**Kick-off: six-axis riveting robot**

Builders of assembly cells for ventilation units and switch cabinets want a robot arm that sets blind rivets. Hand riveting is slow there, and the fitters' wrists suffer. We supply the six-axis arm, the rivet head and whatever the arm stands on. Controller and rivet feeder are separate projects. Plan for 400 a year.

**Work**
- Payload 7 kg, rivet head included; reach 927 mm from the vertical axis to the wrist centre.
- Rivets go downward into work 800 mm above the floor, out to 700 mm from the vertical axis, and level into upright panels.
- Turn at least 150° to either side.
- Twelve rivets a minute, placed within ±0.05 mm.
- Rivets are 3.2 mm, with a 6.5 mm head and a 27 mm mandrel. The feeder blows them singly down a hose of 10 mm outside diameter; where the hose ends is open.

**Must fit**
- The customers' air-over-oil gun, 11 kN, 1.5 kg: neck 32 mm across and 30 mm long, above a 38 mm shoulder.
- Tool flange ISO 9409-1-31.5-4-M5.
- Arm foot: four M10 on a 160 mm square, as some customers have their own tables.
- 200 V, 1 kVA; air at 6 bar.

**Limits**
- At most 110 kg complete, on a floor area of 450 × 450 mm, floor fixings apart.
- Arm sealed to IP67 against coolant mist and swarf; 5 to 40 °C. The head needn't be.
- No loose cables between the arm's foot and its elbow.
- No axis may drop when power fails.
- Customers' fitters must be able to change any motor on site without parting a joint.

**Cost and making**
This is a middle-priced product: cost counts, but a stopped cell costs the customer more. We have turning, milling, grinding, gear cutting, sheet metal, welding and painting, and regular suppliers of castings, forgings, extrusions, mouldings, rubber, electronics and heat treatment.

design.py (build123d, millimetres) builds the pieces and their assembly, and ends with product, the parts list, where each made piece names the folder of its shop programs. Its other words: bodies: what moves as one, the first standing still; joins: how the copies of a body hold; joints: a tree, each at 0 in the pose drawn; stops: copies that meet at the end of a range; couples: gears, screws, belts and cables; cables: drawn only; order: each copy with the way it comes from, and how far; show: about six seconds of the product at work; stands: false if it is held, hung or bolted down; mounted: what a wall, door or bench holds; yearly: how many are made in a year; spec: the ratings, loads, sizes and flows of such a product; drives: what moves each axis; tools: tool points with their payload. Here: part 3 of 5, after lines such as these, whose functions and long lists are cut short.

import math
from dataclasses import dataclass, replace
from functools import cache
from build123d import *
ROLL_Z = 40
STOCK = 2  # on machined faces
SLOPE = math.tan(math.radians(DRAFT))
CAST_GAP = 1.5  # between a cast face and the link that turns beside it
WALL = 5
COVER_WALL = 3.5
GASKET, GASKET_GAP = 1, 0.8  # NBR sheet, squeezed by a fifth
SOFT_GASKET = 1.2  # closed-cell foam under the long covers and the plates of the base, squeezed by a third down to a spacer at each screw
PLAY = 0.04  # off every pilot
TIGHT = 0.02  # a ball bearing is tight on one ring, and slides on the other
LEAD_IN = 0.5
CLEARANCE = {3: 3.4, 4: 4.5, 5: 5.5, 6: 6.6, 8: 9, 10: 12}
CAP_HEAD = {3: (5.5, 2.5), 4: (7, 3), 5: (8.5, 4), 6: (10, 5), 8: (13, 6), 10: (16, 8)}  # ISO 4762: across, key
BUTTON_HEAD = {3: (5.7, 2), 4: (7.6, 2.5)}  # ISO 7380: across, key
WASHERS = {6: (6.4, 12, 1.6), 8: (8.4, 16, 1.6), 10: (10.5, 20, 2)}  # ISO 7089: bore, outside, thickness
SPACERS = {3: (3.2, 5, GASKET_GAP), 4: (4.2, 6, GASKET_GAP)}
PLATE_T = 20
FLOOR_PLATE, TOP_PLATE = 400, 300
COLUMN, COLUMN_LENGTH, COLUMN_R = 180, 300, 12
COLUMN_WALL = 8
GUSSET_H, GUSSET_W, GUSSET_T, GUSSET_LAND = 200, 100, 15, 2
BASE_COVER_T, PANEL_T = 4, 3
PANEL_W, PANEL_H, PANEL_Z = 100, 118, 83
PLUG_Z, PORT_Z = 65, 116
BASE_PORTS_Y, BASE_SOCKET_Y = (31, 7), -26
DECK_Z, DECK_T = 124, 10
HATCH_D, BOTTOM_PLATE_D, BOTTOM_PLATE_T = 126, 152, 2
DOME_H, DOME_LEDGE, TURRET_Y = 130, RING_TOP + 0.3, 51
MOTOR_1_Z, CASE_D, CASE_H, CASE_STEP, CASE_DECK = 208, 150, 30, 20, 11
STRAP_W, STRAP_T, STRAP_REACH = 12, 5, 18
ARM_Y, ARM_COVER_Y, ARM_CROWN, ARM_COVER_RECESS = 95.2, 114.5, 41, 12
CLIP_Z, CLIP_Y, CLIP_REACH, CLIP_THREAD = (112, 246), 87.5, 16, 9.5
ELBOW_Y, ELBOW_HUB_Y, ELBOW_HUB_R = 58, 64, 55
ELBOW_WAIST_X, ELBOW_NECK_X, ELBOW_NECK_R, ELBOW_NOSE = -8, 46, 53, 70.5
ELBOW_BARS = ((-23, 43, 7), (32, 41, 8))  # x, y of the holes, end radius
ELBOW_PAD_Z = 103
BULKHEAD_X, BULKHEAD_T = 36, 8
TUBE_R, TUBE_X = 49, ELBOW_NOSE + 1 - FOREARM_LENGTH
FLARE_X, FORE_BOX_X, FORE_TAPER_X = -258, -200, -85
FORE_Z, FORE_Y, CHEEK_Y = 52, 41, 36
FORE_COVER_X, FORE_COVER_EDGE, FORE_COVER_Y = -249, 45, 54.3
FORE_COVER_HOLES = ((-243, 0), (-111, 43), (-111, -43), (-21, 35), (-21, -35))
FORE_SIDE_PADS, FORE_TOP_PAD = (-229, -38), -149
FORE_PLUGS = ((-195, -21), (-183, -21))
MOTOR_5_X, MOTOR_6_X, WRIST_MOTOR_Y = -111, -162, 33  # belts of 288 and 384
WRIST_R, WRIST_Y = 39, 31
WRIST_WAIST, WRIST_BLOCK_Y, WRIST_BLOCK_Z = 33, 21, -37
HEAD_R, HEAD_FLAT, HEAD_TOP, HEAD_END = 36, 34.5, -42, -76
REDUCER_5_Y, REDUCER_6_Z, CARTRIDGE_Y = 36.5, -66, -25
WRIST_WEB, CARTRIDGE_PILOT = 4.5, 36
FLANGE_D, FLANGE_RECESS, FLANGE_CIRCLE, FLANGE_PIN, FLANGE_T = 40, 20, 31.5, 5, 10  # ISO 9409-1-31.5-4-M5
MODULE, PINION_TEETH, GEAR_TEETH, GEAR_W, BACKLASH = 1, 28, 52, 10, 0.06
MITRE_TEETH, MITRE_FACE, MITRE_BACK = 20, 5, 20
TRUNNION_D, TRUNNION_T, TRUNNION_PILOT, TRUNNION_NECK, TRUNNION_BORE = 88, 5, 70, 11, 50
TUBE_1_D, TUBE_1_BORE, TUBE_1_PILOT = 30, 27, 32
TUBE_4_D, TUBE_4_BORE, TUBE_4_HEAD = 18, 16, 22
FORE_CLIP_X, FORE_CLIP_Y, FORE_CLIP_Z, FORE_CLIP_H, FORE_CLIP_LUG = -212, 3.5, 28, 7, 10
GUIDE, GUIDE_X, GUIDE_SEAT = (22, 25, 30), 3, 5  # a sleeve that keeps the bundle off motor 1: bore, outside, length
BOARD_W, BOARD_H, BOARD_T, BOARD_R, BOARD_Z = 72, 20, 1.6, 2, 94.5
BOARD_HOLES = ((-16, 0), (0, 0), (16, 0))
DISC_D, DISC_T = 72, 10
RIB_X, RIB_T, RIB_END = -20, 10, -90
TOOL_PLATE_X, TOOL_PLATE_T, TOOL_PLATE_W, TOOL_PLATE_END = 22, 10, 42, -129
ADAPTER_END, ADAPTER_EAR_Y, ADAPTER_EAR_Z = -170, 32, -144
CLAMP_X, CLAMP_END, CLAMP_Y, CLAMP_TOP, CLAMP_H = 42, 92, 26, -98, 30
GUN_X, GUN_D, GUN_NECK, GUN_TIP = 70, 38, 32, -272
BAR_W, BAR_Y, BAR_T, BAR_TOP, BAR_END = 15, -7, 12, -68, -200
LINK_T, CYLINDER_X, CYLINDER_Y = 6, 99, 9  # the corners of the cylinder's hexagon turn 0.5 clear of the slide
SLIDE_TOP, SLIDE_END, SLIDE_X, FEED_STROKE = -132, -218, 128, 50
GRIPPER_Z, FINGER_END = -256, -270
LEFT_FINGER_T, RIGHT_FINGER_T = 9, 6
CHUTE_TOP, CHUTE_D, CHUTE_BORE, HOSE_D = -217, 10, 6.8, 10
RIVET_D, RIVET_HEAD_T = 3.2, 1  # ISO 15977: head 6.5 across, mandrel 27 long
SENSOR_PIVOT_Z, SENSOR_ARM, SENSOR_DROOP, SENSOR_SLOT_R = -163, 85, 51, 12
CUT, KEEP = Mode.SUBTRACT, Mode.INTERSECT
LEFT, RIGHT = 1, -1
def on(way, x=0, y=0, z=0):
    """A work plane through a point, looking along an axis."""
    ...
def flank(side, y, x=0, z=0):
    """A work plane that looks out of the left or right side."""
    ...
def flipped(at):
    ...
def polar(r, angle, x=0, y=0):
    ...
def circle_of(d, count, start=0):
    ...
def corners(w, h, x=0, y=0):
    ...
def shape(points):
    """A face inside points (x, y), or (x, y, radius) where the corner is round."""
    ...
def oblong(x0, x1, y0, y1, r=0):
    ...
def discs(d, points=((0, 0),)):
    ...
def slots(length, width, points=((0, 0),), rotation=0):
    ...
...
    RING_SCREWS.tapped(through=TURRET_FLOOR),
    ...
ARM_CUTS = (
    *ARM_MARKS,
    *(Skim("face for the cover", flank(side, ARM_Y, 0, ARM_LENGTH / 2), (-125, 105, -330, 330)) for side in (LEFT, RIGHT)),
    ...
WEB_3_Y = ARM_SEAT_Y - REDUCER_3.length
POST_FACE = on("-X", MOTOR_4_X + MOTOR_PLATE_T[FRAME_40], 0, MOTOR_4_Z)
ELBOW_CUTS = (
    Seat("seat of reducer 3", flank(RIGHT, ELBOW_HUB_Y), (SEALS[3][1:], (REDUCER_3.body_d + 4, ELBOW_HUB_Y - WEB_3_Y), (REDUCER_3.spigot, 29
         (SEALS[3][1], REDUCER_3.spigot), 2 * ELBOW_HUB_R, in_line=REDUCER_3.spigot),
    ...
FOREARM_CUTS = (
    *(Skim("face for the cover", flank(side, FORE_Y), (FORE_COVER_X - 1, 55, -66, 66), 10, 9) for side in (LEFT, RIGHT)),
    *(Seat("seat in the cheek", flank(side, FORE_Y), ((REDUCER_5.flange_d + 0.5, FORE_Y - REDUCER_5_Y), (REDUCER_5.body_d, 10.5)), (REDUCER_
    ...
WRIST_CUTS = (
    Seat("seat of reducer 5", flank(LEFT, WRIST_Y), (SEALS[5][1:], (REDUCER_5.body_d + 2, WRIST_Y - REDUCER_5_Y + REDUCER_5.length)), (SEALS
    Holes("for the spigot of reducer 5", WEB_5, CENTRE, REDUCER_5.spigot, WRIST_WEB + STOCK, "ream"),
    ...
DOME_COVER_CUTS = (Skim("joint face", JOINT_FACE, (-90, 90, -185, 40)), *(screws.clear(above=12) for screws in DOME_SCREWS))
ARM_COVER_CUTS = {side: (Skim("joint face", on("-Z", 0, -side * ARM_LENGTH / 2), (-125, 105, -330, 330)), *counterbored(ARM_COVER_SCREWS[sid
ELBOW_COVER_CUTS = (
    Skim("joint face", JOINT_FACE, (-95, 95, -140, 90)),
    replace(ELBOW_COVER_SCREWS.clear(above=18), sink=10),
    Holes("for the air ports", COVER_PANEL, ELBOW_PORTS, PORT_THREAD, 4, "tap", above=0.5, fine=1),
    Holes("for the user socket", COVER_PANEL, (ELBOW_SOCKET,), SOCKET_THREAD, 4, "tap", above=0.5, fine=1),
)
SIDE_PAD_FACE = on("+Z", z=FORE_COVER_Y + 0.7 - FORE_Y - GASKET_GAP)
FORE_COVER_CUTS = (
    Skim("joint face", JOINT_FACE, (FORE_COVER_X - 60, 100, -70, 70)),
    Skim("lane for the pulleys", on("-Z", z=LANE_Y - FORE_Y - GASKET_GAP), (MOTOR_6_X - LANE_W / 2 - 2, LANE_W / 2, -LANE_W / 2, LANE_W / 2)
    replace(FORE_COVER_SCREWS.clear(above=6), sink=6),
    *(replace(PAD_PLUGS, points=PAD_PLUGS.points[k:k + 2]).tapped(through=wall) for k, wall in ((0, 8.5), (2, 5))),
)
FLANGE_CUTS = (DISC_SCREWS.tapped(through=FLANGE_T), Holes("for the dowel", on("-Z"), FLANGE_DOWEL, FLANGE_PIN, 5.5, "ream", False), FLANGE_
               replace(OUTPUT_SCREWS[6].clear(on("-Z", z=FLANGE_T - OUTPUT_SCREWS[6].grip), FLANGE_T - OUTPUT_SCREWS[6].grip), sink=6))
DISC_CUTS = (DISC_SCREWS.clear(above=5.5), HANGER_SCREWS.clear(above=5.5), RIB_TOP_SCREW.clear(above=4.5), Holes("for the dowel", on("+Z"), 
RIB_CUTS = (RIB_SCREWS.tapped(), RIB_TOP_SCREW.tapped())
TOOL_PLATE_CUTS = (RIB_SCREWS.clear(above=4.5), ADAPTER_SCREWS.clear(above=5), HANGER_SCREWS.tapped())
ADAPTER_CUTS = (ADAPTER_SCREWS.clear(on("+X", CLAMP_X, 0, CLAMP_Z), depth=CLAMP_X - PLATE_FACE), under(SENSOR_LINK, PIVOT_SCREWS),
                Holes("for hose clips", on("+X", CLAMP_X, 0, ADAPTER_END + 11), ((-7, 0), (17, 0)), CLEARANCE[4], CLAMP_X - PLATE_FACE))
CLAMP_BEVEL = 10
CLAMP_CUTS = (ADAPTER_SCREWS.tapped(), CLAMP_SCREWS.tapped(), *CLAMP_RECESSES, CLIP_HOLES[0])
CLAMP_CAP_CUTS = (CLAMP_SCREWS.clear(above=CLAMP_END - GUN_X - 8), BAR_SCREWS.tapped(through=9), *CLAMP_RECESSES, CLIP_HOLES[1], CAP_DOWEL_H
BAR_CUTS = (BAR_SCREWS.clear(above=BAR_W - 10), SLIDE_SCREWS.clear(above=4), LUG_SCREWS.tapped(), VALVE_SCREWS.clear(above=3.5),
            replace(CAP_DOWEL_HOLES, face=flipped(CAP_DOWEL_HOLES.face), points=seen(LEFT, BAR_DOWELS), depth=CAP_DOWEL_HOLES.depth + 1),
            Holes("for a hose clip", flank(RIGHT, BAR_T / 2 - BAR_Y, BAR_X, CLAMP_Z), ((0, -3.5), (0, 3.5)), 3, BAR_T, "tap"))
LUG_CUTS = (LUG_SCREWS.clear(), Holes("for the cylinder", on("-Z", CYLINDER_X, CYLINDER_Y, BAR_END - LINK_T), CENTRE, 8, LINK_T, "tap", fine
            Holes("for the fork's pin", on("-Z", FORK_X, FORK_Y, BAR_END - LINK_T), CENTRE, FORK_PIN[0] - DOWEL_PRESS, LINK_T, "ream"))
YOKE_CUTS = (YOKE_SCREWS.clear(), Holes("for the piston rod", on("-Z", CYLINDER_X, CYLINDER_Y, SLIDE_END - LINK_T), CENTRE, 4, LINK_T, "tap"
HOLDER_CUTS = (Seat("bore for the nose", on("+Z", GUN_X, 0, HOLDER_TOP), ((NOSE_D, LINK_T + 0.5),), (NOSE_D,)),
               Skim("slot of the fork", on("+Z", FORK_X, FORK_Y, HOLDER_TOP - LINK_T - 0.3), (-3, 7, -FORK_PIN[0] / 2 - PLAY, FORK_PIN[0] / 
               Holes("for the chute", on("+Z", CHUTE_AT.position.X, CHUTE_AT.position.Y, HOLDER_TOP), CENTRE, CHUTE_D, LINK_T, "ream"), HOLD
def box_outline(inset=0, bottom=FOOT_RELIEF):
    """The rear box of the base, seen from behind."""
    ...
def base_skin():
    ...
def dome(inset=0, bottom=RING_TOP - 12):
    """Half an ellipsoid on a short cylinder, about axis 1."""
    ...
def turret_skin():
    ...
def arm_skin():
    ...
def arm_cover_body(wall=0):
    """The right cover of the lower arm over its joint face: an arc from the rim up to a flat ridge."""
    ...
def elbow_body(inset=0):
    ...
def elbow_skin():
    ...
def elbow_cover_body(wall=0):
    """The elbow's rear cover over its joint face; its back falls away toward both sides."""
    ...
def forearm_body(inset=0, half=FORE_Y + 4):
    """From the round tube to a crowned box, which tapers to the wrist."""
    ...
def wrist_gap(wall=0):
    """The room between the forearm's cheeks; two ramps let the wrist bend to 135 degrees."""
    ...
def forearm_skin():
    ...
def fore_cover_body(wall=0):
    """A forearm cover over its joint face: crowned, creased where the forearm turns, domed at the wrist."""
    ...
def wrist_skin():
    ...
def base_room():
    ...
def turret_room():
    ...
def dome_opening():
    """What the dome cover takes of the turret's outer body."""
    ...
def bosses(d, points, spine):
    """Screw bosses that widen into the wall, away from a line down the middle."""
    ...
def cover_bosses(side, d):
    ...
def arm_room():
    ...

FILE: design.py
@cache
def elbow_room():
    web, bore = OUTPUT_WEB[3] - WEB_3_Y + STOCK, BEARING_STEPS[-1][0] / 2 - STOCK
    back = BULKHEAD_X - BULKHEAD_T - STOCK
    with BuildPart() as room:
        add(elbow_body(WALL))
        pad(discs(2 * (ELBOW_HUB_R - WALL)), -ELBOW_Y + 9, ELBOW_Y - 9, Plane.XZ)
        pad(oblong(back, 80, -8, 120), -70, 70, Plane.XZ, mode=CUT)
        blend(2.5)
        turn([(0, web), (ELBOW_HUB_R - 3, web, 3), (ELBOW_HUB_R - 3, -70), (0, -70)], flank(LEFT, 0), CUT)
        turn([(0, ELBOW_HUB_Y - 20), (45, ELBOW_HUB_Y - 20, 2), (45, 70), (0, 70)], flank(LEFT, 0), CUT)
        for y, _ in PLATE_4_SCREWS.points:
            pad(oblong(y - 4.5, y + 4.5, -4.5, 14, 3), -45, STOCK, POST_FACE, mode=CUT)
            blend(2.5)
        for x, y in ELBOW_COVER_SCREWS.points:
            pad(oblong(*sorted((x - math.copysign(6, x), x + math.copysign(20, x))), *sorted((y - math.copysign(6, y), y + math.copysign(20, y))), 5), -13, 30, ELBOW_JOINT, mode=CUT)
        x, y, _ = ELBOW_BARS[0]
        pad(slots(2 * y + 30, 16, [(x, 0)], 90), ELBOW_PAD_Z - 14, ELBOW_PAD_Z, mode=CUT)
        pad(discs(2 * bore), 40, ELBOW_HUB_Y + 8, flank(LEFT, 0))
        turn([(0, 0), (6, 0), (6, WEB_3_Y + STOCK), (REDUCER_3.body_d / 2, WEB_3_Y + STOCK, 2.5), (REDUCER_3.body_d / 2, ELBOW_HUB_Y + 8), (0, ELBOW_HUB_Y + 8)], flank(RIGHT, 0))
        nose = REDUCER_4.flange_d / 2
        turn([(0, 10), (19.5, 10), (19.5, BULKHEAD_X + 4), (nose, BULKHEAD_X + 4, 2.5), (nose, ELBOW_NOSE + 8), (0, ELBOW_NOSE + 8)], on("+X", z=ROLL_Z))
    return room.part


def fore_window(margin=0):
    """The opening under each forearm cover."""
    upper = [(-234 - margin, 18 + margin, 8), (FORE_BOX_X + 2 - margin, 38 + margin, 20), (margin - 104, 38 + margin, 6), (margin - 76, 9 + margin, 6)]
    return shape([*upper, *((x, -z, r) for x, z, r in reversed(upper))])


@cache
def forearm_room():
    wall, end = WALL - 1, FORE_SEAT.origin.X + 10
    inner, fall = FORE_Y - wall, FORE_Z * SLOPE
    flat = ((inner - fall, -FORE_Z), (inner, 0), (inner - fall, FORE_Z), (TUBE_R, FORE_Z), (TUBE_R, -FORE_Z))
    with BuildPart() as room:
        add(forearm_body(wall, CHEEK_Y - 0.5))
        turn([(0, end), (TUBE_R - wall, end, 3), (TUBE_R - wall, FLARE_X + 0.5), (0, FLARE_X + 0.5)], Plane.YZ)
        add(wrist_gap(wall), mode=CUT)
        blend(2.5)
        for side in (LEFT, RIGHT):  # drafted flats keep a full wall round the windows where the tube flares
            pad(shape([(side * y, z) for y, z in flat]), FORE_COVER_X, FORE_BOX_X, Plane.YZ, mode=CUT)
        pad(fore_window(), -FORE_Y - 8, FORE_Y + 8, Plane.XZ)
        for side, x in ((LEFT, MOTOR_5_X), (RIGHT, MOTOR_6_X)):
            for span in ((21, 60), (-60, -21)):
                pad(oblong(-8, 8, *span, 3), WRIST_MOTOR_Y - 7, WRIST_MOTOR_Y + STOCK, flank(side, 0, x), mode=CUT)
            pad(oblong(FORE_COVER_X - 4, -236, -40, 40), FORE_Y - 9, 60, flank(side, 0), mode=CUT)
        pad(discs(10, corners(32, 32, FORE_TOP_PAD)), FORE_Z - 10, FORE_Z, mode=CUT)
        blend(2.5)
        pad(wrap([(*p, 5.5) for p in FORE_PLUGS]), FORE_Z - 8, FORE_Z, mode=CUT)
        pad(oblong(FORE_CLIP_Z - FORE_Z, CLIP_REACH + FORE_CLIP_LUG / 2, -FORE_CLIP_LUG / 2, FORE_CLIP_LUG / 2, 3), -2 * FORE_CLIP_Y, 0, FORE_CLIP, mode=CUT)
    return room.part


@cache
def wrist_room():
    floor, pilot = REDUCER_5_Y - REDUCER_5.length, CARTRIDGE_PILOT / 2 - STOCK
    seat = REDUCER_6_Z + REDUCER_6.flange_t - STOCK
    neck = [(30, 0, 4), (30, WRIST_BLOCK_Z + WALL, 6), (20, WRIST_BLOCK_Z + WALL, 3), (20, HEAD_TOP, 4)]
    with BuildPart() as room:
        pad(shape([*neck, *((-x, z, r) for x, z, r in reversed(neck))]), -10, 13, Plane.XZ)
        fillet(room.edges().filter_by(Plane.XZ), 2.5)
        turn([(0, floor + STOCK), (REDUCER_5.body_d / 2 - 1, floor + STOCK, 2.5), (REDUCER_5.body_d / 2 - 1, WRIST_Y + 8), (0, WRIST_Y + 8)], flank(LEFT, 0))
        turn([(0, floor - WRIST_WEB - STOCK), (pilot, floor - WRIST_WEB - STOCK), (pilot, CARTRIDGE_Y - STOCK), (REDUCER_5.body_d / 2 - 1, CARTRIDGE_Y - STOCK, 2.5), (REDUCER_5.body_d / 2 - 1, -WRIST_Y - 8), (0, -WRIST_Y - 8)], flank(LEFT, 0))
        turn([(0, 0), (9.5, 0), (9.5, seat), (REDUCER_6.flange_d / 2 - STOCK, seat, 2.5), (REDUCER_6.flange_d / 2 - STOCK, HEAD_END - 8), (0, HEAD_END - 8)])
        turn([(0, 8), (WRIST_R - 7, 8, 6), (WRIST_R - 7, -10, 6), (0, -10)], flank(LEFT, 0))  # grease room round the mitre gears
    return room.part


@cache
def dome_cover_body(wall=0):
    """The turret's dome cover over its joint face."""
    place = DOME_COVER.location.inverse()
    with BuildPart() as body:
        add(place * dome(wall))
        pad(oblong(wall - TURRET_Y, TURRET_Y - wall, -30, 170), -STOCK - bool(wall), 60, taper=2, mode=KEEP)
        if not wall:
            split(bisect_by=Plane(place * Pos(0, 0, DOME_LEDGE + CAST_GAP)), keep=Keep.TOP)
    return body.part


@cache
def dome_cover_room():
    with BuildPart() as room:
        add(dome_cover_body(COVER_WALL))
        pad(bosses(14, [p for screws in DOME_SCREWS for p in screws.points], ((0, 40), (0, 90))), -5, 40, mode=CUT)
    return room.part


@cache
def arm_cover_skin(side):
    return arm_cover_body() if side == RIGHT else mirror(arm_cover_body(), Plane.XZ, mode=Mode.PRIVATE)


@cache
def arm_cover_room(side):
    with BuildPart() as room:
        add(arm_cover_body(COVER_WALL))
        pad(cover_bosses(RIGHT, ARM_COVER_RECESS + 5), -5, 20, mode=CUT)
        if side == LEFT:
            mirror(about=Plane.XZ, mode=Mode.REPLACE)
    return room.part


@cache
def elbow_cover_room():
    with BuildPart() as room:
        add(elbow_cover_body(COVER_WALL))
        pad(bosses(16, ELBOW_COVER_SCREWS.points, ((0, 0), (0, 55))), -5, 50, mode=CUT)
    return room.part


@cache
def fore_cover_skin():
    with BuildPart() as skin:
        add(fore_cover_body())
        pad(slots(38, 18, [(x, 0) for x in FORE_SIDE_PADS], 90), 5, SIDE_PAD_FACE.origin.Z, taper=8)
        blend(0.6)
    return skin.part


@cache
def fore_cover_room():
    with BuildPart() as room:
        add(fore_cover_body(COVER_WALL))
        pad(bosses(9, FORE_COVER_HOLES, ((FORE_BOX_X, 0), (0, 0))), -5, 20, mode=CUT)
    return room.part


def casting(skin, *rooms):
    with BuildPart() as raw:
        add(skin)
        for room in rooms:
            add(room, mode=CUT)
    return raw.part


# ---------------------------------------------------------------- pedestal


def make_floor_plate():
    with BuildPart() as plate:
        with BuildSketch():
            Rectangle(FLOOR_PLATE, FLOOR_PLATE)
            Circle(15, mode=CUT)  # vents the column while it is welded
        extrude(amount=PLATE_T)
    return plate.part


def make_column():
    with BuildPart() as column:
        with BuildSketch():
            RectangleRounded(COLUMN, COLUMN, COLUMN_R)
            RectangleRounded(COLUMN - 2 * COLUMN_WALL, COLUMN - 2 * COLUMN_WALL, COLUMN_R - COLUMN_WALL, mode=CUT)
        extrude(amount=COLUMN_LENGTH)
    return column.part


def make_gusset():
    with BuildPart() as gusset:
        pad(shape([(0, 0), (GUSSET_W, 0), (GUSSET_W, GUSSET_LAND), (GUSSET_LAND, GUSSET_H), (0, GUSSET_H)]), 0, GUSSET_T)  # blunt tips
    return gusset.part


def make_top_plate():
    with BuildPart() as plate:
        with BuildSketch():
            Rectangle(TOP_PLATE, TOP_PLATE)
        extrude(amount=PLATE_T)
        machine(TOP_PLATE_CUTS)
    return plate.part


# ---------------------------------------------------------------- links and their covers


def make_base():
    with BuildPart() as base:
        add(casting(base_skin(), base_room()))
        machine(BASE_CUTS)
    return base.part


def make_turret():
    with BuildPart() as turret:
        add(casting(turret_skin(), dome_opening(), turret_room()))
        machine(TURRET_CUTS)
    return turret.part


def make_lower_arm():
    with BuildPart() as arm:
        add(casting(arm_skin(), arm_room()))
        machine(ARM_CUTS)
    return arm.part


def make_elbow():
    with BuildPart() as elbow:
        add(casting(elbow_skin(), elbow_room()))
        machine(ELBOW_CUTS)
    return elbow.part


def make_forearm():
    with BuildPart() as forearm:
        add(casting(forearm_skin(), forearm_room()))
        machine(FOREARM_CUTS)
    return forearm.part


def make_wrist_body():
    with BuildPart() as wrist:
        add(casting(wrist_skin(), wrist_room()))
        machine(WRIST_CUTS)
    return wrist.part


@cache
def make_dome_cover():
    with BuildPart() as cover:
        add(casting(dome_cover_body(), dome_cover_room()))
        machine(DOME_COVER_CUTS)
    return cover.part


@cache
def make_right_arm_cover():
    with BuildPart() as cover:
        add(casting(arm_cover_skin(RIGHT), arm_cover_room(RIGHT)))
        machine(ARM_COVER_CUTS[RIGHT])
    return cover.part


def make_left_arm_cover():
    with BuildPart() as cover:
        add(make_right_arm_cover())
        mirror(about=Plane.XZ, mode=Mode.REPLACE)
    return cover.part


@cache
def make_elbow_cover():
    with BuildPart() as cover:
        add(casting(elbow_cover_body(), elbow_cover_room()))
        machine(ELBOW_COVER_CUTS)
    return cover.part


@cache
def make_forearm_cover():
    with BuildPart() as cover:
        add(casting(fore_cover_skin(), fore_cover_room()))
        machine(FORE_COVER_CUTS)
    return cover.part


def joint_face(cover):
    return cover.faces().filter_by(Plane.XY).group_by(Axis.Z)[0].sort_by(SortBy.AREA)[-1]


def gasket_under(cover):
    """A flat gasket with the outline of a cover's joint face"""
    with BuildPart() as gasket:
        pad(joint_face(cover), -GASKET, 0)
    return gasket.part


def spacer_holes(screws):
    return discs(SPACERS[screws.d][1] - 0.1, screws.points)


def soft_gasket_under(cover, screws, clear_of=0):
    """Its holes hold the spacers. It takes about 0.3 N a millimetre of rim, so the cover stays flat between its screws"""
    with BuildPart() as gasket:
        pad(joint_face(cover), -SOFT_GASKET, 0)
        pad(spacer_holes(screws), -SOFT_GASKET, 0, mode=CUT)
        if clear_of:
            pad(discs(clear_of), -SOFT_GASKET, 0, mode=CUT)
    return gasket.part


def make_dome_gasket():
    return gasket_under(make_dome_cover())


def make_arm_gasket():
    return soft_gasket_under(make_right_arm_cover(), ARM_COVER_SCREWS[RIGHT])


def make_elbow_gasket():
    return gasket_under(make_elbow_cover())


def make_forearm_gasket():
    return soft_gasket_under(make_forearm_cover(), FORE_COVER_SCREWS, REDUCER_5.flange_d + 0.5)


# ---------------------------------------------------------------- plates on the base

BASE_COVER_CUTS = (PANEL_SCREWS.tapped(on("+Z", 0, PANEL_Z, BASE_COVER_T), BASE_COVER_T),)
PANEL_TOP = on("+Z", z=PANEL_T)
PANEL_PORTS, PANEL_SOCKET = tuple((-y, PORT_Z - PANEL_Z) for y in BASE_PORTS_Y), (-BASE_SOCKET_Y, PORT_Z - PANEL_Z)
PANEL_CUTS = (PLUG_SCREWS.tapped(through=PANEL_T), Holes("for the air ports", PANEL_TOP, PANEL_PORTS, PORT_THREAD, PANEL_T, "tap", fine=1),
              Holes("for the user socket", PANEL_TOP, (PANEL_SOCKET,), SOCKET_THREAD, PANEL_T, "tap", fine=1))
PLUG_INSERT = (56, 36)


def panel_window(z=0):
    return oblong(-38.5, 38.5, z - 49, z + 46, 6)


def make_base_cover():
    with BuildPart() as cover:
        with BuildSketch():
            add(box_outline(0.3, 9))
            add(panel_window(PANEL_Z), mode=CUT)
            add(discs(CLEARANCE[4], BASE_COVER_SCREWS.points), mode=CUT)
        extrude(amount=BASE_COVER_T)
        machine(BASE_COVER_CUTS)
    return cover.part


def make_base_gasket():
    with BuildPart() as gasket:
        with BuildSketch():
            add(box_outline(0.3, 9))
            add(box_outline(13, 26), mode=CUT)
            add(spacer_holes(BASE_COVER_SCREWS), mode=CUT)
        extrude(amount=-SOFT_GASKET)
    return gasket.part


def make_panel():
    with BuildPart() as panel:
        with BuildSketch():
            RectangleRounded(PANEL_W, PANEL_H, 2)
            with Locations((0, PLUG_Z - PANEL_Z)):
                RectangleRounded(PLUG_INSERT[0] + 1, PLUG_INSERT[1] + 1, 2, mode=CUT)
            add(discs(CLEARANCE[4], PANEL_SCREWS.points), mode=CUT)
        extrude(amount=PANEL_T)
        machine(PANEL_CUTS)
    return panel.part


def make_panel_gasket():
    with BuildPart() as gasket:
        with BuildSketch():
            RectangleRounded(PANEL_W, PANEL_H, 2)
            add(panel_window(), mode=CUT)
            add(spacer_holes(PANEL_SCREWS), mode=CUT)
        extrude(amount=-SOFT_GASKET)
    return gasket.part


def make_bottom_plate():
    with BuildPart() as plate:
        with BuildSketch():
            Circle(BOTTOM_PLATE_D / 2)
            add(discs(CLEARANCE[4], BOTTOM_SCREWS.points), mode=CUT)
        extrude(amount=BOTTOM_PLATE_T)
    return plate.part


def make_bottom_gasket():
    with BuildPart() as gasket:
        with BuildSketch():
            Circle(BOTTOM_PLATE_D / 2)
            Circle(HATCH_D / 2, mode=CUT)
            add(spacer_holes(BOTTOM_SCREWS), mode=CUT)
        extrude(amount=SOFT_GASKET)
    return gasket.part


def make_backup_board():
    with BuildPart() as board:
        with BuildSketch():
            RectangleRounded(BOARD_W, BOARD_H, BOARD_R)
            add(discs(3.2, BOARD_HOLES), mode=CUT)
        extrude(amount=BOARD_T)
    return board.part


# ---------------------------------------------------------------- turned pieces of the drives


@dataclass(frozen=True)
class Turned:
    """A turned piece: outside and bore are runs of (diameter, from z, to z), upward; every outer corner is chamfered.
    A flange whose face at belt_side guides a belt is coned over the outer flare of it."""
    outside: tuple
    bore: tuple = ()
    edge: float = LEAD_IN
    belt_side: float = 0
    flare: float = 0

    def side(self, runs, out):
        """The (radius, z) of the outside (1) or the bore (-1), upward."""
        points = []
        for k, (d, low, high) in enumerate(runs):
            for z, up, near in ((low, 1, k - 1), (high, -1, k + 1)):
                step = out * (d - runs[near][0]) / 2 if 0 <= near < len(runs) else 9
                edge = round(min(self.edge, (high - low) / 4), 1) if step >= 2 * self.edge else 0
                if self.flare and out > 0 and z == self.belt_side and step > 0:
                    points += [(d / 2 - self.flare, z), (d / 2, z + up * self.flare * math.tan(math.radians(RIM_FLARE)))][::up]
                else:
                    points += [(d / 2 - out * edge, z), (d / 2, z + up * edge)][::up] if edge else [(d / 2, z)]
        return points

    def profile(self):
        ends = [(0, self.outside[0][1]), (0, self.outside[-1][2])]
        return [*self.side(self.outside, 1), *reversed(self.side(self.bore, -1) or ends)]


CASE_ROOF, CASE_PLAY = CASE_H - CASE_DECK, 0.2
CASE_GROOVE = (CASE_STEP + 2, CASE_STEP + 5.2)

GEAR_CASE = Turned(((NECK_SEAL[0], -2, CASE_STEP), (CASE_D - CASE_PLAY, CASE_STEP, CASE_H)),
                   ((REDUCER_1.flange_d, -2, 0), (CASE_RING[0] + 2 * CASE_RING[1], 0, 1.2), (116, 1.2, CASE_ROOF), (SEALS[1][1], CASE_ROOF, CASE_ROOF + SEALS[1][2]), (GUIDE[0] - 2 * GUIDE_X, CASE_ROOF + SEALS[1][2], CASE_H)))
TUBE_1_LENGTH = MOTOR_1_Z - CASE_DECK + SEALS[1][2] - 0.5 - DECK_Z + DECK_T
CABLE_TUBE_1 = Turned(((52, -TUBE_SCREWS.grip, 0), (TUBE_1_PILOT - PLAY, 0, 8), (TUBE_1_D, 8, TUBE_1_LENGTH)), ((TUBE_1_BORE, -TUBE_SCREWS.grip, TUBE_1_LENGTH),))
CABLE_TUBE_CUTS = (TUBE_SCREWS.clear(on("-Z", z=-TUBE_SCREWS.grip)),)
CABLE_TUBE_4 = Turned(((TUBE_4_D, -14, -6), (TUBE_4_HEAD + 0.05, -6, 0), (TUBE_4_D, 0, 66)), ((TUBE_4_BORE, -14, 66),), 0.3)
# The reducers locate axes 2, 3 and 5; on the far side each journal slides in its bearing, and its shoulder stops short of it
JOURNAL_ROOT = 1 - TRUNNION_NECK - TRUNNION_SEAL[2]
JOURNAL_END = JOURNAL_ROOT - 1 - TRUNNION_BEARING[2]
TRUNNION = Turned(((TRUNNION_BEARING[0] - TIGHT, JOURNAL_END - 1, JOURNAL_ROOT), (TRUNNION_PILOT - PLAY, JOURNAL_ROOT, 0), (TRUNNION_D, 0, TRUNNION_T)), ((TRUNNION_BORE, JOURNAL_END - 1, TRUNNION_T),))
# The ring hangs in the turret's web by its pilot, and the dowel clocks it
OUTPUT_RING = Turned(((REDUCER_2.spigot - 0.1, -OUTPUT_RING_T - 4, -OUTPUT_RING_T), (OUTPUT_RING_D, -OUTPUT_RING_T, 0)), ((16, -OUTPUT_RING_T - 4, 0),))
OUTPUT_RING_CUTS = (Holes("for the screws and the dowel", on("+Z"), OUTPUT_PLACES[2], WASHERS[8][0] + 0.1, OUTPUT_RING_T),)
CARTRIDGE_IN, CARTRIDGE_OUT, CARTRIDGE_NECK = MITRE_BACK + SHIM[2] + CARTRIDGE_Y, REDUCER_5_Y + REDUCER_5.flange_t + CARTRIDGE_Y, WRIST_Y + 0.5 + CARTRIDGE_Y
CAP_IN, CAP_SKIRT = WRIST_Y + 0.5 - REDUCER_5_Y, WRIST_Y - SEALS[5][2] - 0.5 - REDUCER_5_Y  # the right seal of axis 5 runs on the skirt
BEARING_CAP = Turned(((REDUCER_5.body_d - PLAY, CAP_SKIRT, 0), (REDUCER_5.flange_d, 0, REDUCER_5.flange_t)),
                     ((CARTRIDGE_D + 1, CAP_SKIRT, CAP_IN), (WRIST_BEARING[1] - TIGHT / 2, CAP_IN, CAP_IN + WRIST_BEARING[2]), (33, CAP_IN + WRIST_BEARING[2], REDUCER_5.flange_t)))
BEARING_CAP_CUTS = (FLANGE_SCREWS[5].clear(), Holes("to lighten the wrist", FLANGE_SCREWS[5].face, circle_of(48, 16, 360 / 32), 5, REDUCER_5.flange_t - CAP_IN))
# The cross shaft's collar lies between its two inner rings, and takes the pulley screw's force. The outer rings slide; a wave washer preloads them.
SHAFT_SEAT = WRIST_MOTOR_Y + FRAME_40.collar_z
SHAFT_END = WRIST_MOTOR_Y + END_SCREWS[FRAME_40].face.origin.Z - END_SCREWS[FRAME_40].grip
SHAFT_COLLAR = (MITRE_BACK + SHIM[2] + SHAFT_BEARING[2], SHAFT_SEAT - SHIM[2] - SHAFT_BEARING[2])
CROSS_SHAFT = Turned(((FRAME_40.shaft - 0.02, 8, MITRE_BACK + 0.3), (SHAFT_BEARING[0] + TIGHT / 2, MITRE_BACK + 0.3, SHAFT_COLLAR[0]), (SHAFT_SEAL[0], *SHAFT_COLLAR),
                      (SHAFT_BEARING[0] + TIGHT / 2, SHAFT_COLLAR[1], SHAFT_SEAT - 0.3), (FRAME_40.shaft - 0.02, SHAFT_SEAT - 0.3, SHAFT_END)), edge=0.3)
INNER_SEAT, OUTER_SEAT = (z + CARTRIDGE_Y for z in SHAFT_COLLAR)
SEAL_SEAT, SPRING_SEAT = INNER_SEAT + SHAFT_SEAL[2] + 1, OUTER_SEAT - WAVE_GAP
CARTRIDGE_BODY = Turned(((CARTRIDGE_PILOT - PLAY, CARTRIDGE_IN, 0), (CARTRIDGE_D, 0, CARTRIDGE_T), (WRIST_BEARING[0] - TIGHT / 2, CARTRIDGE_T, CARTRIDGE_OUT)),
                        ((SHAFT_BEARING[1] + TIGHT / 2, CARTRIDGE_IN, INNER_SEAT), (SHAFT_SEAL[1], INNER_SEAT, SEAL_SEAT), (SHAFT_SEAL[0] + 2, SEAL_SEAT, SPRING_SEAT),
                         (SHAFT_BEARING[1] + TIGHT / 2, SPRING_SEAT, CARTRIDGE_OUT)), 0.3)
KEY_FLOOR, KEY_LENGTH = FRAME_40.shaft / 2 + FRAME_40.key_proud - FRAME_40.key, 6
CROSS_SHAFT_CUTS = (END_SCREWS[FRAME_40].tapped(on("+Z", z=SHAFT_END)),
                    Skim("flat for the set screw", on("+X", SHAFT_FLAT), (-6, 6, MITRE_BACK - 6, MITRE_BACK - 1), 2, 1))
CENTRE_GEAR = Turned(((REDUCER_1.bore - 0.02, -3, 0), (MODULE * (GEAR_TEETH + 2), 0, GEAR_W)), ((TUBE_1_D + 3, -3, GEAR_W),), 0.3)
PINION = Turned(((MODULE * (PINION_TEETH + 2), 0, FRAME_60.hub),), ((FRAME_60.shaft, 0, FRAME_60.hub),), 0.3)
TOOL_FLANGE = Turned(((FLANGE_D, 0, FLANGE_T),), ((FLANGE_RECESS, 0, FLANGE_T),))
TOOL_DISC = Turned(((DISC_D, -DISC_T, 0), (FLANGE_RECESS - PLAY, 0, 3)))
ROLL_TIP = FRAME_40.tip_r(PULLEYS[4][1])
ROLL_PULLEY_BLANK = Turned(((2 * ROLL_TIP, 0, ROLL_FACE),), ((REDUCER_4.shaft, 0, ROLL_FACE),), 0.2)
ROLL_PULLEY_CUTS = tuple(grub.tapped(grub.face.offset(ROLL_TIP - ROLL_FLAT - grub.length), ROLL_TIP - ROLL_FLAT) for grub in ROLL_GRUBS)


def pulley_blank(frame, teeth):
    """A flange and the teeth; teeth that are longer than a cutter's flutes are milled from both ends, and get a loose flange."""
    wheel = (2 * frame.tip_r(teeth), frame.rim_t, frame.hub)
    if frame.hub - frame.rim_t > LONGEST_TOOTH[frame.pitch]:
        return Turned((wheel,), ((frame.shaft, *wheel[1:]),), 0.2)
    return Turned(((math.ceil(wheel[0] + 2 * frame.belt_t + 0.85), 0, frame.rim_t), wheel), ((frame.shaft, 0, frame.hub),), 0.2, frame.rim_t, frame.belt_t)


def rim_blank(frame, d):
    """The loose flange between a shaft's collar and its pulley."""
    return Turned(((d, 0, frame.rim_t),), ((frame.shaft, 0, frame.rim_t),), 0, frame.rim_t, frame.belt_t)


def cap_blank(frame, d):
    return Turned(((frame.shaft - 0.1, -frame.cap_boss, 0), (d, 0, frame.cap_t)), edge=0.2, flare=frame.belt_t)


def turned(blank, features=()):
    with BuildPart() as piece:
        turn(blank.profile())
        if features:
            machine(features)
    return piece.part


def keyway(frame, length):
    pad(oblong(0, frame.keyway, -frame.key / 2, frame.key / 2), 0, length, mode=CUT)  # DIN 6885


def involute(module, teeth, r):
    """Half the angle that a 20 degree tooth spans at a radius."""
    def unrolled(radius):
        angle = math.acos(min(1, module * teeth / 2 * math.cos(math.radians(20)) / radius))
        return math.tan(angle) - angle

    return math.degrees((math.pi / 2 - BACKLASH / module) / teeth + unrolled(module * teeth / 2) - unrolled(r))


def hob(teeth, width):
    radii = [MODULE * (teeth / 2 + k) for k in (-1.25, -0.8, 0.1, 1.1)]
    upper, lower = ([polar(r, side * (180 / teeth - involute(MODULE, teeth, r))) for r in radii] for side in (1, -1))
    with BuildSketch() as gaps:
        with PolarLocations(0, teeth, 180 / teeth):
            add(Face(chain(Plane.XY, lower[:1], lower[1:], upper[:0:-1], upper[:1])))
    extrude(gaps.sketch, amount=width, mode=CUT)


def groove_line(frame, teeth):
    """An HTD groove on the +x side, as its three arcs: a rounded tooth tip, the root, and the next tip; flared flanks join them."""
    tip, r, small = frame.tip_r(teeth), frame.groove_r, frame.tooth_r
    root, flare = tip - frame.groove_depth + r, math.radians(GROOVE_FLARE)
    angle = GROOVE_FLARE + math.degrees(math.asin((r + small - root * math.sin(flare)) / (tip - small)))
    rounding = [polar(small, a, *polar(tip - small, angle)) for a in (angle - 15, (angle + GROOVE_FLARE - 90) / 2, GROOVE_FLARE - 90)]
    return rounding, [polar(r, a, root) for a in (90 + GROOVE_FLARE, 180, 270 - GROOVE_FLARE)], [(x, -y) for x, y in reversed(rounding)]


def groove(frame, teeth, foot, top):
    arcs = groove_line(frame, teeth)
    x, y = arcs[0][0]
    with BuildSketch(Plane.XY.offset(foot)) as grooves:
        with PolarLocations(0, teeth):
            add(Face(chain(Plane.XY, [(x + 1, y)], *arcs, [(x + 1, -y)])))
    extrude(grooves.sketch, amount=top - foot, mode=CUT)


def make_gear_case():
    with BuildPart() as case:
        add(turned(GEAR_CASE, CASE_CUTS))
        sleeve(TURRET_RING[0], CASE_D, *CASE_GROOVE, mode=CUT)
    return case.part


def make_base_cable_tube():
    return turned(CABLE_TUBE_1, CABLE_TUBE_CUTS)


def make_roll_cable_tube():
    return turned(CABLE_TUBE_4)


def make_trunnion():
    return turned(TRUNNION, [TRUNNION_SCREWS.clear()])


def make_output_ring():
    return turned(OUTPUT_RING, OUTPUT_RING_CUTS)


def make_cartridge():
    return turned(CARTRIDGE_BODY, [CARTRIDGE_SCREWS.clear()])


def make_bearing_cap():
    return turned(BEARING_CAP, BEARING_CAP_CUTS)


def make_cross_shaft():
    with BuildPart() as shaft:
        add(turned(CROSS_SHAFT, CROSS_SHAFT_CUTS))
        pad(slots(10, FRAME_40.key, [(0, SHAFT_SEAT + 5)], 90), KEY_FLOOR, 6, Plane.YZ, mode=CUT)
    return shaft.part


def make_centre_gear():
    with BuildPart() as gear:
        add(turned(CENTRE_GEAR, [GEAR_SCREWS.clear()]))
        hob(GEAR_TEETH, GEAR_W)
    return gear.part


def make_pinion():
    with BuildPart() as pinion:
        turn(PINION.profile())
        hob(PINION_TEETH, FRAME_60.hub)
        keyway(FRAME_60, FRAME_60.hub)
    return pinion.part


def pulley(frame, teeth):
    with BuildPart() as wheel:
        turn(pulley_blank(frame, teeth).profile())
        groove(frame, teeth, frame.rim_t, frame.hub)
        keyway(frame, frame.hub)
    return wheel.part


def make_large_pulley():
    return pulley(FRAME_60, PULLEYS[3][0])


def make_wide_pulley():
    return pulley(FRAME_60_WIDE, PULLEYS[2][0])


def make_shoulder_pulley():
    return pulley(FRAME_60_WIDE, PULLEYS[2][1])


def loose_rim(frame, d):
    with BuildPart() as rim:
        turn(rim_blank(frame, d).profile())
        keyway(frame, frame.rim_t)
    return rim.part


def make_wide_pulley_rim():
    return loose_rim(*CAPS["Large cap"])


def make_shoulder_pulley_rim():
    return loose_rim(*CAPS["Shoulder cap"])


def make_pulley_18():
    return pulley(FRAME_40, PULLEYS[5][0])


def make_pulley_22():
    return pulley(FRAME_40, PULLEYS[6][0])


def make_pulley_26():
    return pulley(FRAME_40, PULLEYS[5][1])


def make_roll_pulley():
    with BuildPart() as wheel:
        add(turned(ROLL_PULLEY_BLANK, ROLL_PULLEY_CUTS))
        groove(FRAME_40, PULLEYS[4][1], 0, ROLL_FACE)
    return wheel.part


CAPS = {"Large cap": (FRAME_60, 35), "Pinion cap": (FRAME_60, 23), "Shoulder cap": (FRAME_60, 47), "Small cap": (FRAME_40, 26)}
SUNK_HEAD = 2.24  # ISO 10642, in diameters


def end_cap(frame, d):
    """Clamps a pulley on its shaft, and is its outer flange."""
    head = SUNK_HEAD * frame.end_screw / 2
    with BuildPart() as cap:
        turn(cap_blank(frame, d).profile())
        with Locations((0, 0, frame.cap_t)):
            CounterSinkHole(CLEARANCE[frame.end_screw] / 2, head, counter_sink_angle=90)
    return cap.part


def make_large_cap():
    return end_cap(*CAPS["Large cap"])


def make_pinion_cap():
    return end_cap(*CAPS["Pinion cap"])


def make_shoulder_cap():
    return end_cap(*CAPS["Shoulder cap"])


def make_small_cap():
    return end_cap(*CAPS["Small cap"])


def motor_plate_cuts(frame):
    return (MOTOR_SCREWS[frame].tapped(on("+Z", z=MOTOR_PLATE_T[frame]), MOTOR_PLATE_T[frame]),)


def motor_plate(frame, outline):
    """Slides on its slots to tension the belt."""
    with BuildPart() as plate:
        with BuildSketch():
            add(outline)
            Circle(frame.pilot / 2 + 0.15, mode=CUT)
            add(slots(CLEARANCE[4] + 3.5, CLEARANCE[4], PLATE_SCREWS[frame].points, 90), mode=CUT)
        extrude(amount=MOTOR_PLATE_T[frame])
        machine(motor_plate_cuts(frame))
    return plate.part


def make_large_motor_plate():
    half = [(30.5, -31, 3), (30.5, -24, 2), (41.5, -24, 3), (41.5, 8, 3), (30.5, 8, 2), (30.5, 31, 3)]
    return motor_plate(FRAME_60, shape([*half, *((-x, y, r) for x, y, r in reversed(half))]))


def make_small_motor_plate():
    half = [(20.5, -20.5, 4), (31, -8, 4), (31, 8, 4), (20.5, 20.5, 4)]
    return motor_plate(FRAME_40, shape([*half, *((-x, y, r) for x, y, r in reversed(half))]))


def make_motor_strap():
    with BuildPart() as strap:
        with BuildSketch():
            add(slots(STRAP_REACH + STRAP_W, STRAP_W, [(STRAP_REACH / 2, 0)]))
            add(discs(CLEARANCE[STRAP_SCREW.d], STRAP_SCREW.points), mode=CUT)
        extrude(amount=STRAP_T)
        machine(STRAP_CUTS)
    return strap.part


def make_flange():
    return turned(TOOL_FLANGE, FLANGE_CUTS)


# ---------------------------------------------------------------- bracket and presenter of the rivet head


@dataclass(frozen=True)
class Prism:
    """A piece of one outline, between two heights over a work plane."""
    outline: Face
    low: float
    high: float
    at: Plane


def milled(prism, features):
    with BuildPart() as piece:
        pad(prism.outline, prism.low, prism.high, prism.at)
        machine(features)
    return piece.part


def round_gun(points):
    """Half of the gun's clamp, seen from above."""
    with BuildSketch() as sketch:
        add(shape([*points, *((x, -y) for x, y in reversed(points))]))
        add(discs(GUN_NECK, [(GUN_X, 0)]), mode=CUT)
    return sketch.face()


HALF_PLATE = TOOL_PLATE_W / 2
RIB = Prism(oblong(RIB_X, TOOL_PLATE_X, RIB_END, -DISC_T), -RIB_T / 2, RIB_T / 2, Plane.XZ)
STEP_Z = -116  # plate and adapter widen on the left
TOOL_PLATE = Prism(shape([(-HALF_PLATE, TOOL_PLATE_END), (HALF_PLATE + 3, TOOL_PLATE_END), (HALF_PLATE + 3, STEP_Z - 5), (HALF_PLATE, STEP_Z, 7), (HALF_PLATE, -DISC_T), (-HALF_PLATE, -DISC_T)]),
                   TOOL_PLATE_X, PLATE_FACE, Plane.YZ)
ADAPTER = Prism(shape([(-CLAMP_Y, ADAPTER_END, 3), (ADAPTER_EAR_Y, ADAPTER_END), (ADAPTER_EAR_Y, ADAPTER_EAR_Z), (CLAMP_Y, ADAPTER_EAR_Z, 5.5),
                       (CLAMP_Y, STEP_Z - 5), (CLAMP_Y - 3, STEP_Z, 7), (CLAMP_Y - 3, CLAMP_TOP), (-CLAMP_Y, CLAMP_TOP)]), PLATE_FACE, CLAMP_X, Plane.YZ)
CLAMP = Prism(round_gun([(CLAMP_X, CLAMP_Y), (GUN_X - 0.5, CLAMP_Y)]), CLAMP_TOP - CLAMP_H, CLAMP_TOP, Plane.XY)
CLAMP_CAP = replace(CLAMP, outline=round_gun([(GUN_X + 0.5, CLAMP_Y), (CLAMP_END - CLAMP_BEVEL, CLAMP_Y), (CLAMP_END, CLAMP_Y - CLAMP_BEVEL)]))
BAR = Prism(oblong(BAR_Y - BAR_T / 2, BAR_Y + BAR_T / 2, BAR_END, BAR_TOP), CLAMP_END, CLAMP_END + BAR_W, Plane.YZ)
LUG = Prism(wrap([(FORK_X, -FORK_Y, 3.5), (CLAMP_END + 2, -CYLINDER_Y - 6, 2), (CLAMP_END + BAR_W - 2.5, -CYLINDER_Y - 6, 2), (CLAMP_END + BAR_W - 2.5, 1.5 - FORK_Y, 2)]), -BAR_END, LINK_T - BAR_END, on("-Z"))
YOKE = Prism(oblong(CLAMP_END + 1, SLIDE_X - 0.5, -CYLINDER_Y - 6, 10, 2), -SLIDE_END, LINK_T - SLIDE_END, on("-Z"))
HOLDER = Prism(wrap([(GUN_X, 0, NOSE_D / 2 + 4), *((FORK_X + 1.5, FORK_Y + y, 1) for y in (-3.5, 3.5)), (CHUTE_AT.position.X, CHUTE_AT.position.Y, CHUTE_D / 2 + 3)]),
               HOLDER_TOP - LINK_T, HOLDER_TOP, Plane.XY)
TOE, FINGER_H = -JAW_REACH - 9, GRIPPER_Z - FINGER_END
POCKET_MOUTH = 2.7
# Two ball plungers stand in the open side of the pocket; the right finger's tongue passes them, and presses the shank home
PLUNGER_LENGTH, PLUNGER_BALL, PLUNGER_STROKE = 7, 1.5, 0.5
PLUNGER_HOLES = Holes("for the ball plungers", on("-X", TOE, -2), ((0, 3), (0, 8)), 3, -TOE - JAW_REACH - POCKET_W / 2, "tap")
TONGUE_W, TONGUE_H = 2.2, LEFT_FINGER_T / 2 - RIVET_D / 2 + 0.3


def finger_blank(side, toe, low):
    outline = ((-8.5, -7), (-8.5, 10), (-16, 10), (-22, 0, 3.5), (toe, 0), (toe, -FINGER_H), (6 - JAW_REACH, -FINGER_H), (6 - JAW_REACH, -7, 3.5))
    return Prism(shape([(p[0], -side * p[1], *p[2:]) for p in outline]), low, FINGER_T[side], FINGER_FACES[side])


FINGERS = {LEFT: finger_blank(LEFT, TOE, 0), RIGHT: finger_blank(RIGHT, TOE + 3, -TONGUE_H)}
FINGER_CUTS = {
    LEFT: (FINGER_SCREWS[LEFT].tapped(through=LEFT_FINGER_T), PLUNGER_HOLES),
    RIGHT: (FINGER_SCREWS[RIGHT].tapped(through=RIGHT_FINGER_T),
            *(Skim("side of the tongue", flipped(FINGER_FACES[RIGHT]), (*span, -15, FINGER_H + 5), 3, TONGUE_H) for span in ((TOE - 2, -JAW_REACH - TONGUE_W / 2), (TONGUE_W / 2 - JAW_REACH, -4)))),
}
CHUTE_NECK, CHUTE_LENGTH = HOLDER_TOP - CHUTE_AT.position.Z, CHUTE_TOP - CHUTE_AT.position.Z
# The feed hose, 10 x 7, comes down beside the gun into the socket at the top
CHUTE = Turned(((CHUTE_D - 1.5, 0, 17), (CHUTE_D - 0.4, 17, CHUTE_NECK - LINK_T), (CHUTE_D + 0.04, CHUTE_NECK - LINK_T, CHUTE_NECK), (HOSE_D + 3, CHUTE_NECK, CHUTE_LENGTH)),
               ((CHUTE_BORE, 0, CHUTE_NECK + 1), (HOSE_D - 0.1, CHUTE_NECK + 1, CHUTE_LENGTH)), 0.3)


def make_tool_disc():
    return turned(TOOL_DISC, DISC_CUTS)


def make_tool_rib():
    return milled(RIB, RIB_CUTS)


def make_tool_plate():
    return milled(TOOL_PLATE, TOOL_PLATE_CUTS)


def make_adapter():
    return milled(ADAPTER, ADAPTER_CUTS)


def make_gun_clamp():
    return milled(CLAMP, CLAMP_CUTS)


def make_clamp_cap():
    return milled(CLAMP_CAP, CLAMP_CAP_CUTS)


def make_feed_bar():
    return milled(BAR, BAR_CUTS)


def make_cylinder_lug():
    return milled(LUG, LUG_CUTS)


def make_rod_yoke():
    return milled(YOKE, YOKE_CUTS)


def make_left_finger():
    """A rivet drops from the chute into its pocket, and hangs there by its head."""
    with BuildPart() as finger:
        add(milled(FINGERS[LEFT], FINGER_CUTS[LEFT]))
        pad(slots(10 + POCKET_W, POCKET_W, [(-JAW_REACH, -5)], 90), -FINGER_H, 0, mode=CUT)
        turn([(0, -POCKET_MOUTH), (POCKET_MOUTH, 0), (0, 0)], on("+Z", -JAW_REACH), CUT)
    return finger.part


def make_right_finger():
    return milled(FINGERS[RIGHT], FINGER_CUTS[RIGHT])


def make_chute_holder():
    return milled(HOLDER, HOLDER_CUTS)


def make_chute():
    return turned(CHUTE)


def make_feed_plate():
    with BuildPart() as plate:
        with BuildSketch():
            add(oblong(-11, 11, GRIPPER_Z - 9, SLIDE_END + 20, 3))
            add(discs(CLEARANCE[3], FEED_SCREWS.points), mode=CUT)
        extrude(amount=FEED_PLATE_T)
    return plate.part


def make_sensor_link():
    with BuildPart() as link:
        with BuildSketch():
            add(shape([(-2, -11, 8), (SENSOR_ARM + 11, -11, 10), (SENSOR_ARM + 11, 11, 10), (10, 11, 3), (4, 22, 6), (-16, 19, 12), (-22, -1, 8)]))
            SlotArc(Edge.make_circle(SENSOR_SLOT_R, Plane.XY, SLOT_ANGLE - 35, SLOT_ANGLE + 15), CLEARANCE[4], mode=CUT)
            Circle(CLEARANCE[4] / 2, mode=CUT)
            add(discs(CLEARANCE[3], LIGHT_SCREWS.points), mode=CUT)
            add(discs(CLEARANCE[8], [(SENSOR_ARM, 0)]), mode=CUT)
        extrude(amount=SENSOR_LINK_T)
    return link.part


# ---------------------------------------------------------------- bought parts


@cache
def screw(standard, d, length):
    r, tip = d / 2, min(0.12 * d, 0.6)
    if standard == CAP:
        across, key = CAP_HEAD[d]
        head = [(r, 0), (across / 2, 0), (across / 2, 0.9 * d), (0.45 * across, d)]
    elif standard == BUTTON:
        across, key = BUTTON_HEAD[d]
        head = [(r, 0), (across / 2, 0), (across / 2, 0.08 * d), (0.43 * across, 0.26 * d), (0.22 * across, 0.55 * d)]
    elif standard == SUNK:
        key, head = 0.6 * d, [(r, r - SUNK_HEAD * r), (SUNK_HEAD * r, 0)]
    else:
        key, head = r, [(r, 0)]
    top = head[-1][1]
    with BuildPart() as part:
        turn([(0, -length), (r - tip, -length), (r, tip - length), *head, (0, top)])
        pad(hexagon(key), top - 0.45 * d, top, mode=CUT)
    return part.part


@cache
def ring(bore, d, width):
    with BuildPart() as part:
        sleeve(bore, d, 0, width)
    return part.part


def wave_washer():
    """Drawn 0.2 higher than its gap"""
    bore, d, t = WAVE_WASHER
    rise, angles = WAVE_GAP + 0.2 - t, range(0, 360, 15)
    with BuildPart() as washer:
        with BuildLine():
            rims = [Spline([(*polar(across / 2, a), rise * math.sin(math.radians(WAVES * a / 2)) ** 2) for a in angles], periodic=True) for across in (bore, d)]
        add(Solid.extrude(Face.make_surface_from_curves(*rims), (0, 0, t)))
    return washer.part


def dowel(d, length):
    return turned(Turned(((d, 0, length),)))


def ball_row(bore, d, width, play=0):
    """The balls of a deep-groove bearing as one ring"""
    with BuildPart() as row:
        with Locations((0, 0, width / 2)):
            Torus((bore + d) / 4, (d - bore) / 8 + play)
    return row.part


def inner_ring(bore, d, width):
    with BuildPart() as part:
        turn(Turned(((bore + 0.32 * (d - bore), 0, width),), ((bore, 0, width),), 0.3).profile())
        add(ball_row(bore, d, width))
    return part.part


def outer_ring(bore, d, width):
    with BuildPart() as part:
        turn(Turned(((d, 0, width),), ((bore + 0.32 * (d - bore) + 0.06, 0, width),), 0.3).profile())
        add(ball_row(bore, d, width, 0.02), mode=CUT)
    return part.part

def lip_seal(bore, d, width):
    r, mid = bore / 2, (bore + d) / 4
    with BuildPart() as seal:
        turn([(r, 0.2 * width), (r + 0.3, 0), (mid - 0.4, 0), (mid - 0.4, 0.6 * width), (mid + 0.4, 0.6 * width), (mid + 0.4, 0), (d / 2, 0), (d / 2, width), (r + 0.5, width), (r, 0.5 * width)])
    return seal.part


def o_ring(bore, cord):
    with BuildPart() as part:
        Torus((bore + cord) / 2, cord / 2)
    return part.part


def shaft_end(frame, lift=0):
    """The z of a keyed shaft's end."""
    return END_SCREWS[frame].face.origin.Z - END_SCREWS[frame].grip + lift


def end_thread(frame, lift=0):
    return END_SCREWS[frame].tapped(on("+Z", z=shaft_end(frame, lift)))


def keyed_shaft(frame, root, lift=0):
    """A collar, then a shaft with its key and a tapped end."""
    seat = frame.collar_z + lift
    sleeve(0, frame.shaft + 4, root, seat)
    sleeve(0, frame.shaft - 0.02, seat, shaft_end(frame, lift))
    pad(oblong(0, frame.shaft / 2 + frame.key_proud, 0.01 - frame.key / 2, frame.key / 2 - 0.01), seat + frame.rim_t, shaft_end(frame, lift))
    machine([end_thread(frame, lift)])


@cache
def stator(motor):
    frame, holes = motor.frame, MOTOR_SCREWS[motor.frame]
    with BuildPart() as part:
        with BuildSketch():
            Rectangle(frame.side, frame.side)
        extrude(amount=-motor.stator)
        turn([(0, 0), (frame.corner_d / 2, 0), (frame.corner_d / 2, -frame.flange_t), (frame.circle / 2, -frame.flange_t), (frame.circle / 2, -motor.stator), (0, -motor.stator)], mode=KEEP)
        sleeve(0, frame.pilot - PLAY, 0, MOTOR_PILOT_H)
        pad(discs(CAP_HEAD[frame.screw][0] + 0.6, holes.points), -motor.stator, -frame.flange_t, mode=CUT)
        pad(discs(CLEARANCE[frame.screw], holes.points), -frame.flange_t, 0, mode=CUT)
        sleeve(0, frame.shaft + 4.06, -motor.stator, MOTOR_PILOT_H, mode=CUT)
        sleeve(0, frame.side * 0.55 + 1, 5 - motor.stator, -8, mode=CUT)
    return part.part


@cache
def rotor(motor):
    frame = motor.frame
    with BuildPart() as part:
        sleeve(0, frame.side * 0.55, 5.05 - motor.stator, -8.05)
        sleeve(0, 6, -motor.stator - motor.brake - 5, -motor.stator)
        keyed_shaft(frame, -motor.stator - motor.brake + 2)
    return part.part


def plug_key(name, tight=0):
    """Power and encoder plug have opposite corners cut off, so that each fits one socket, one way round."""
    width, height, side = PLUGS[name]
    x, y = width / 2 + tight, height / 2
    return shape([(-side * u, v) for u, v in ((-x, -y), (x, -y), (x, y - 2), (width / 2 - 2, y), (-x, y))][::-side])


def socket_block(motor, k):
    width, height, _ = PLUGS[motor.plugs[k]]
    pad(oblong(-width / 2 - 1, width / 2 + 1, -height / 2 - 1, motor.encoder / 2), -4, 0, motor.socket(k))
    pad(plug_key(motor.plugs[k]), -PLUG_TONGUE, 0, motor.socket(k), mode=CUT)


@cache
def motor_plug(name):
    width, height, _ = PLUGS[name]
    with BuildPart() as plug:
        with BuildSketch():
            RectangleRounded(width + 2, height + 2, 1)
        extrude(amount=MOTOR_PLUG)
        pad(plug_key(name, TIGHT), 0.3 - PLUG_TONGUE, 0)
        chamfer(plug.edges().group_by(Axis.Z)[0], 0.3)
    return plug.part


def plugs(name):
    return [place * motor.socket(motor.plugs.index(name)).location * motor_plug(name) for _, motor, place in MOTORS.values() if name in motor.plugs]


@cache
def brake(motor):
    with BuildPart() as part:
        sleeve(6.2, motor.frame.side - 4, -motor.stator - motor.brake, -motor.stator)
        sleeve(0, motor.frame.shaft + 4.2, 1.5 - motor.stator - motor.brake, -motor.stator, mode=CUT)
        socket_block(motor, 0)
    return part.part


@cache
def encoder(motor):
    top = -motor.stator - motor.brake
    with BuildPart() as part:
        sleeve(0, motor.encoder_d, top - motor.encoder, top)
        pad(oblong(4, 30, -30, 30), top - motor.encoder, top, mode=CUT)
        socket_block(motor, 1)
        sleeve(0, 6.2, top - 6, top, mode=CUT)
    return part.part


# How far each input shaft's pulley seat lies beyond where a motor's would
INPUT_LIFT = {2: 0, 3: 0, 5: WRIST_MOTOR_Y - REDUCER_5_Y}
OUTPUT_THREADS = {1: DECK_SCREWS.tapped(on("-Z", z=-REDUCER_1.length)), **{axis: screws.tapped() for axis, screws in OUTPUT_SCREWS.items()}}
INPUT_THREADS = {1: GEAR_SCREWS.tapped(on("+Z", z=GEAR_Z)), **{axis: end_thread(MOTORS[axis][1].frame, lift) for axis, lift in INPUT_LIFT.items()}}


def raceway(r, z, size):
    """The vee of a crossed-roller bearing, upward."""
    return [(r, z - size), (r + size, z), (r, z + size)]


def reducer_flange(axis):
    """The flanged half: the circular spline of a cup unit, the flexspline of a hollow one."""
    unit = REDUCERS[axis]
    r, rim, t, end = unit.body_d / 2, (unit.flange_d - PLAY) / 2, unit.flange_t, -unit.length
    with BuildPart() as part:
        if unit.bore:
            shaft, flex = unit.shaft / 2 + 1.53, 0.74 * r
            turn([(shaft, 0), (rim, 0), (rim, -t), (r + 0.03, -t), *raceway(r + 0.03, 6 - t, 3), (r + 0.03, -5), (flex, -5), (flex, end + 7), (flex - 0.6, end + 7), (flex - 0.6, -5), (shaft, -5)])
            machine([replace(CASE_SCREWS, face=on("-Z", z=-t), points=RING_1).clear(), *OUTLET_PORT] if axis == 1 else [FLANGE_SCREWS[axis].clear()])
        else:
            inside, teeth, floor = unit.output_d / 2 + 0.03, unit.cup_d / 2 + 0.03, cup_floor(axis) - 1.5
            turn([*bearing_housing(axis), (rim - 0.3, t), (rim, t - 0.3), (rim, 0), (r - PLAY / 2, 0), (r - PLAY / 2, end + 2), (r - 1, end + 1), (inside, end + 1), *raceway(inside, end + 5, 2.5),
                  (inside, floor), (teeth + 1, floor), (teeth + 1, wave_foot(axis)), (teeth, wave_foot(axis)), (teeth, t - 2)])
            machine([FLANGE_SCREWS[axis].clear()])
    return part.part


def input_seats(axis):
    """Inner radius, outer radius, lower and upper face of both bearings of an input shaft."""
    return [(bore / 2, d / 2, z, z + width) for number, z in REDUCERS[axis].bearings for bore, d, width in [INPUT_BEARINGS[number]]]


INPUT_SEAL_TOP = input_seats(6)[1][2] - ABUTMENT


def bearing_housing(axis):
    """The middle of a cup unit's lid, from its inside to its outside: a boss for one bearing, or a neck for both. It is drawn in one with its circlips"""
    unit, ((_, r, low, high), (_, _, lowest, _)) = REDUCERS[axis], input_seats(axis)
    t, neck, lip = unit.flange_t, unit.neck_d / 2, [(r, high), (r - ABUTMENT, high), (r - ABUTMENT, high + ABUTMENT)]
    if neck:
        return [(r, t - 2), (r, INPUT_SEAL_TOP), (r - ABUTMENT, INPUT_SEAL_TOP), (r - ABUTMENT, lowest), (r, lowest), *lip, (neck, high + ABUTMENT), (neck, t)]
    return [(r + 2.5, t - 2), (r + 2.5, low), (r, low), *lip]


def input_bearing(axis, k, half):
    number, z = REDUCERS[axis].bearings[k]
    return REDUCER_AT[axis] * Pos(0, 0, z) * half(*INPUT_BEARINGS[number])


def wave_foot(axis):
    return REDUCERS[axis].flange_t - 2 - REDUCERS[axis].cup_d / 7


def cup_floor(axis):
    return OUTPUT_THREADS[axis].drill_depth + 1.5 - REDUCERS[axis].length
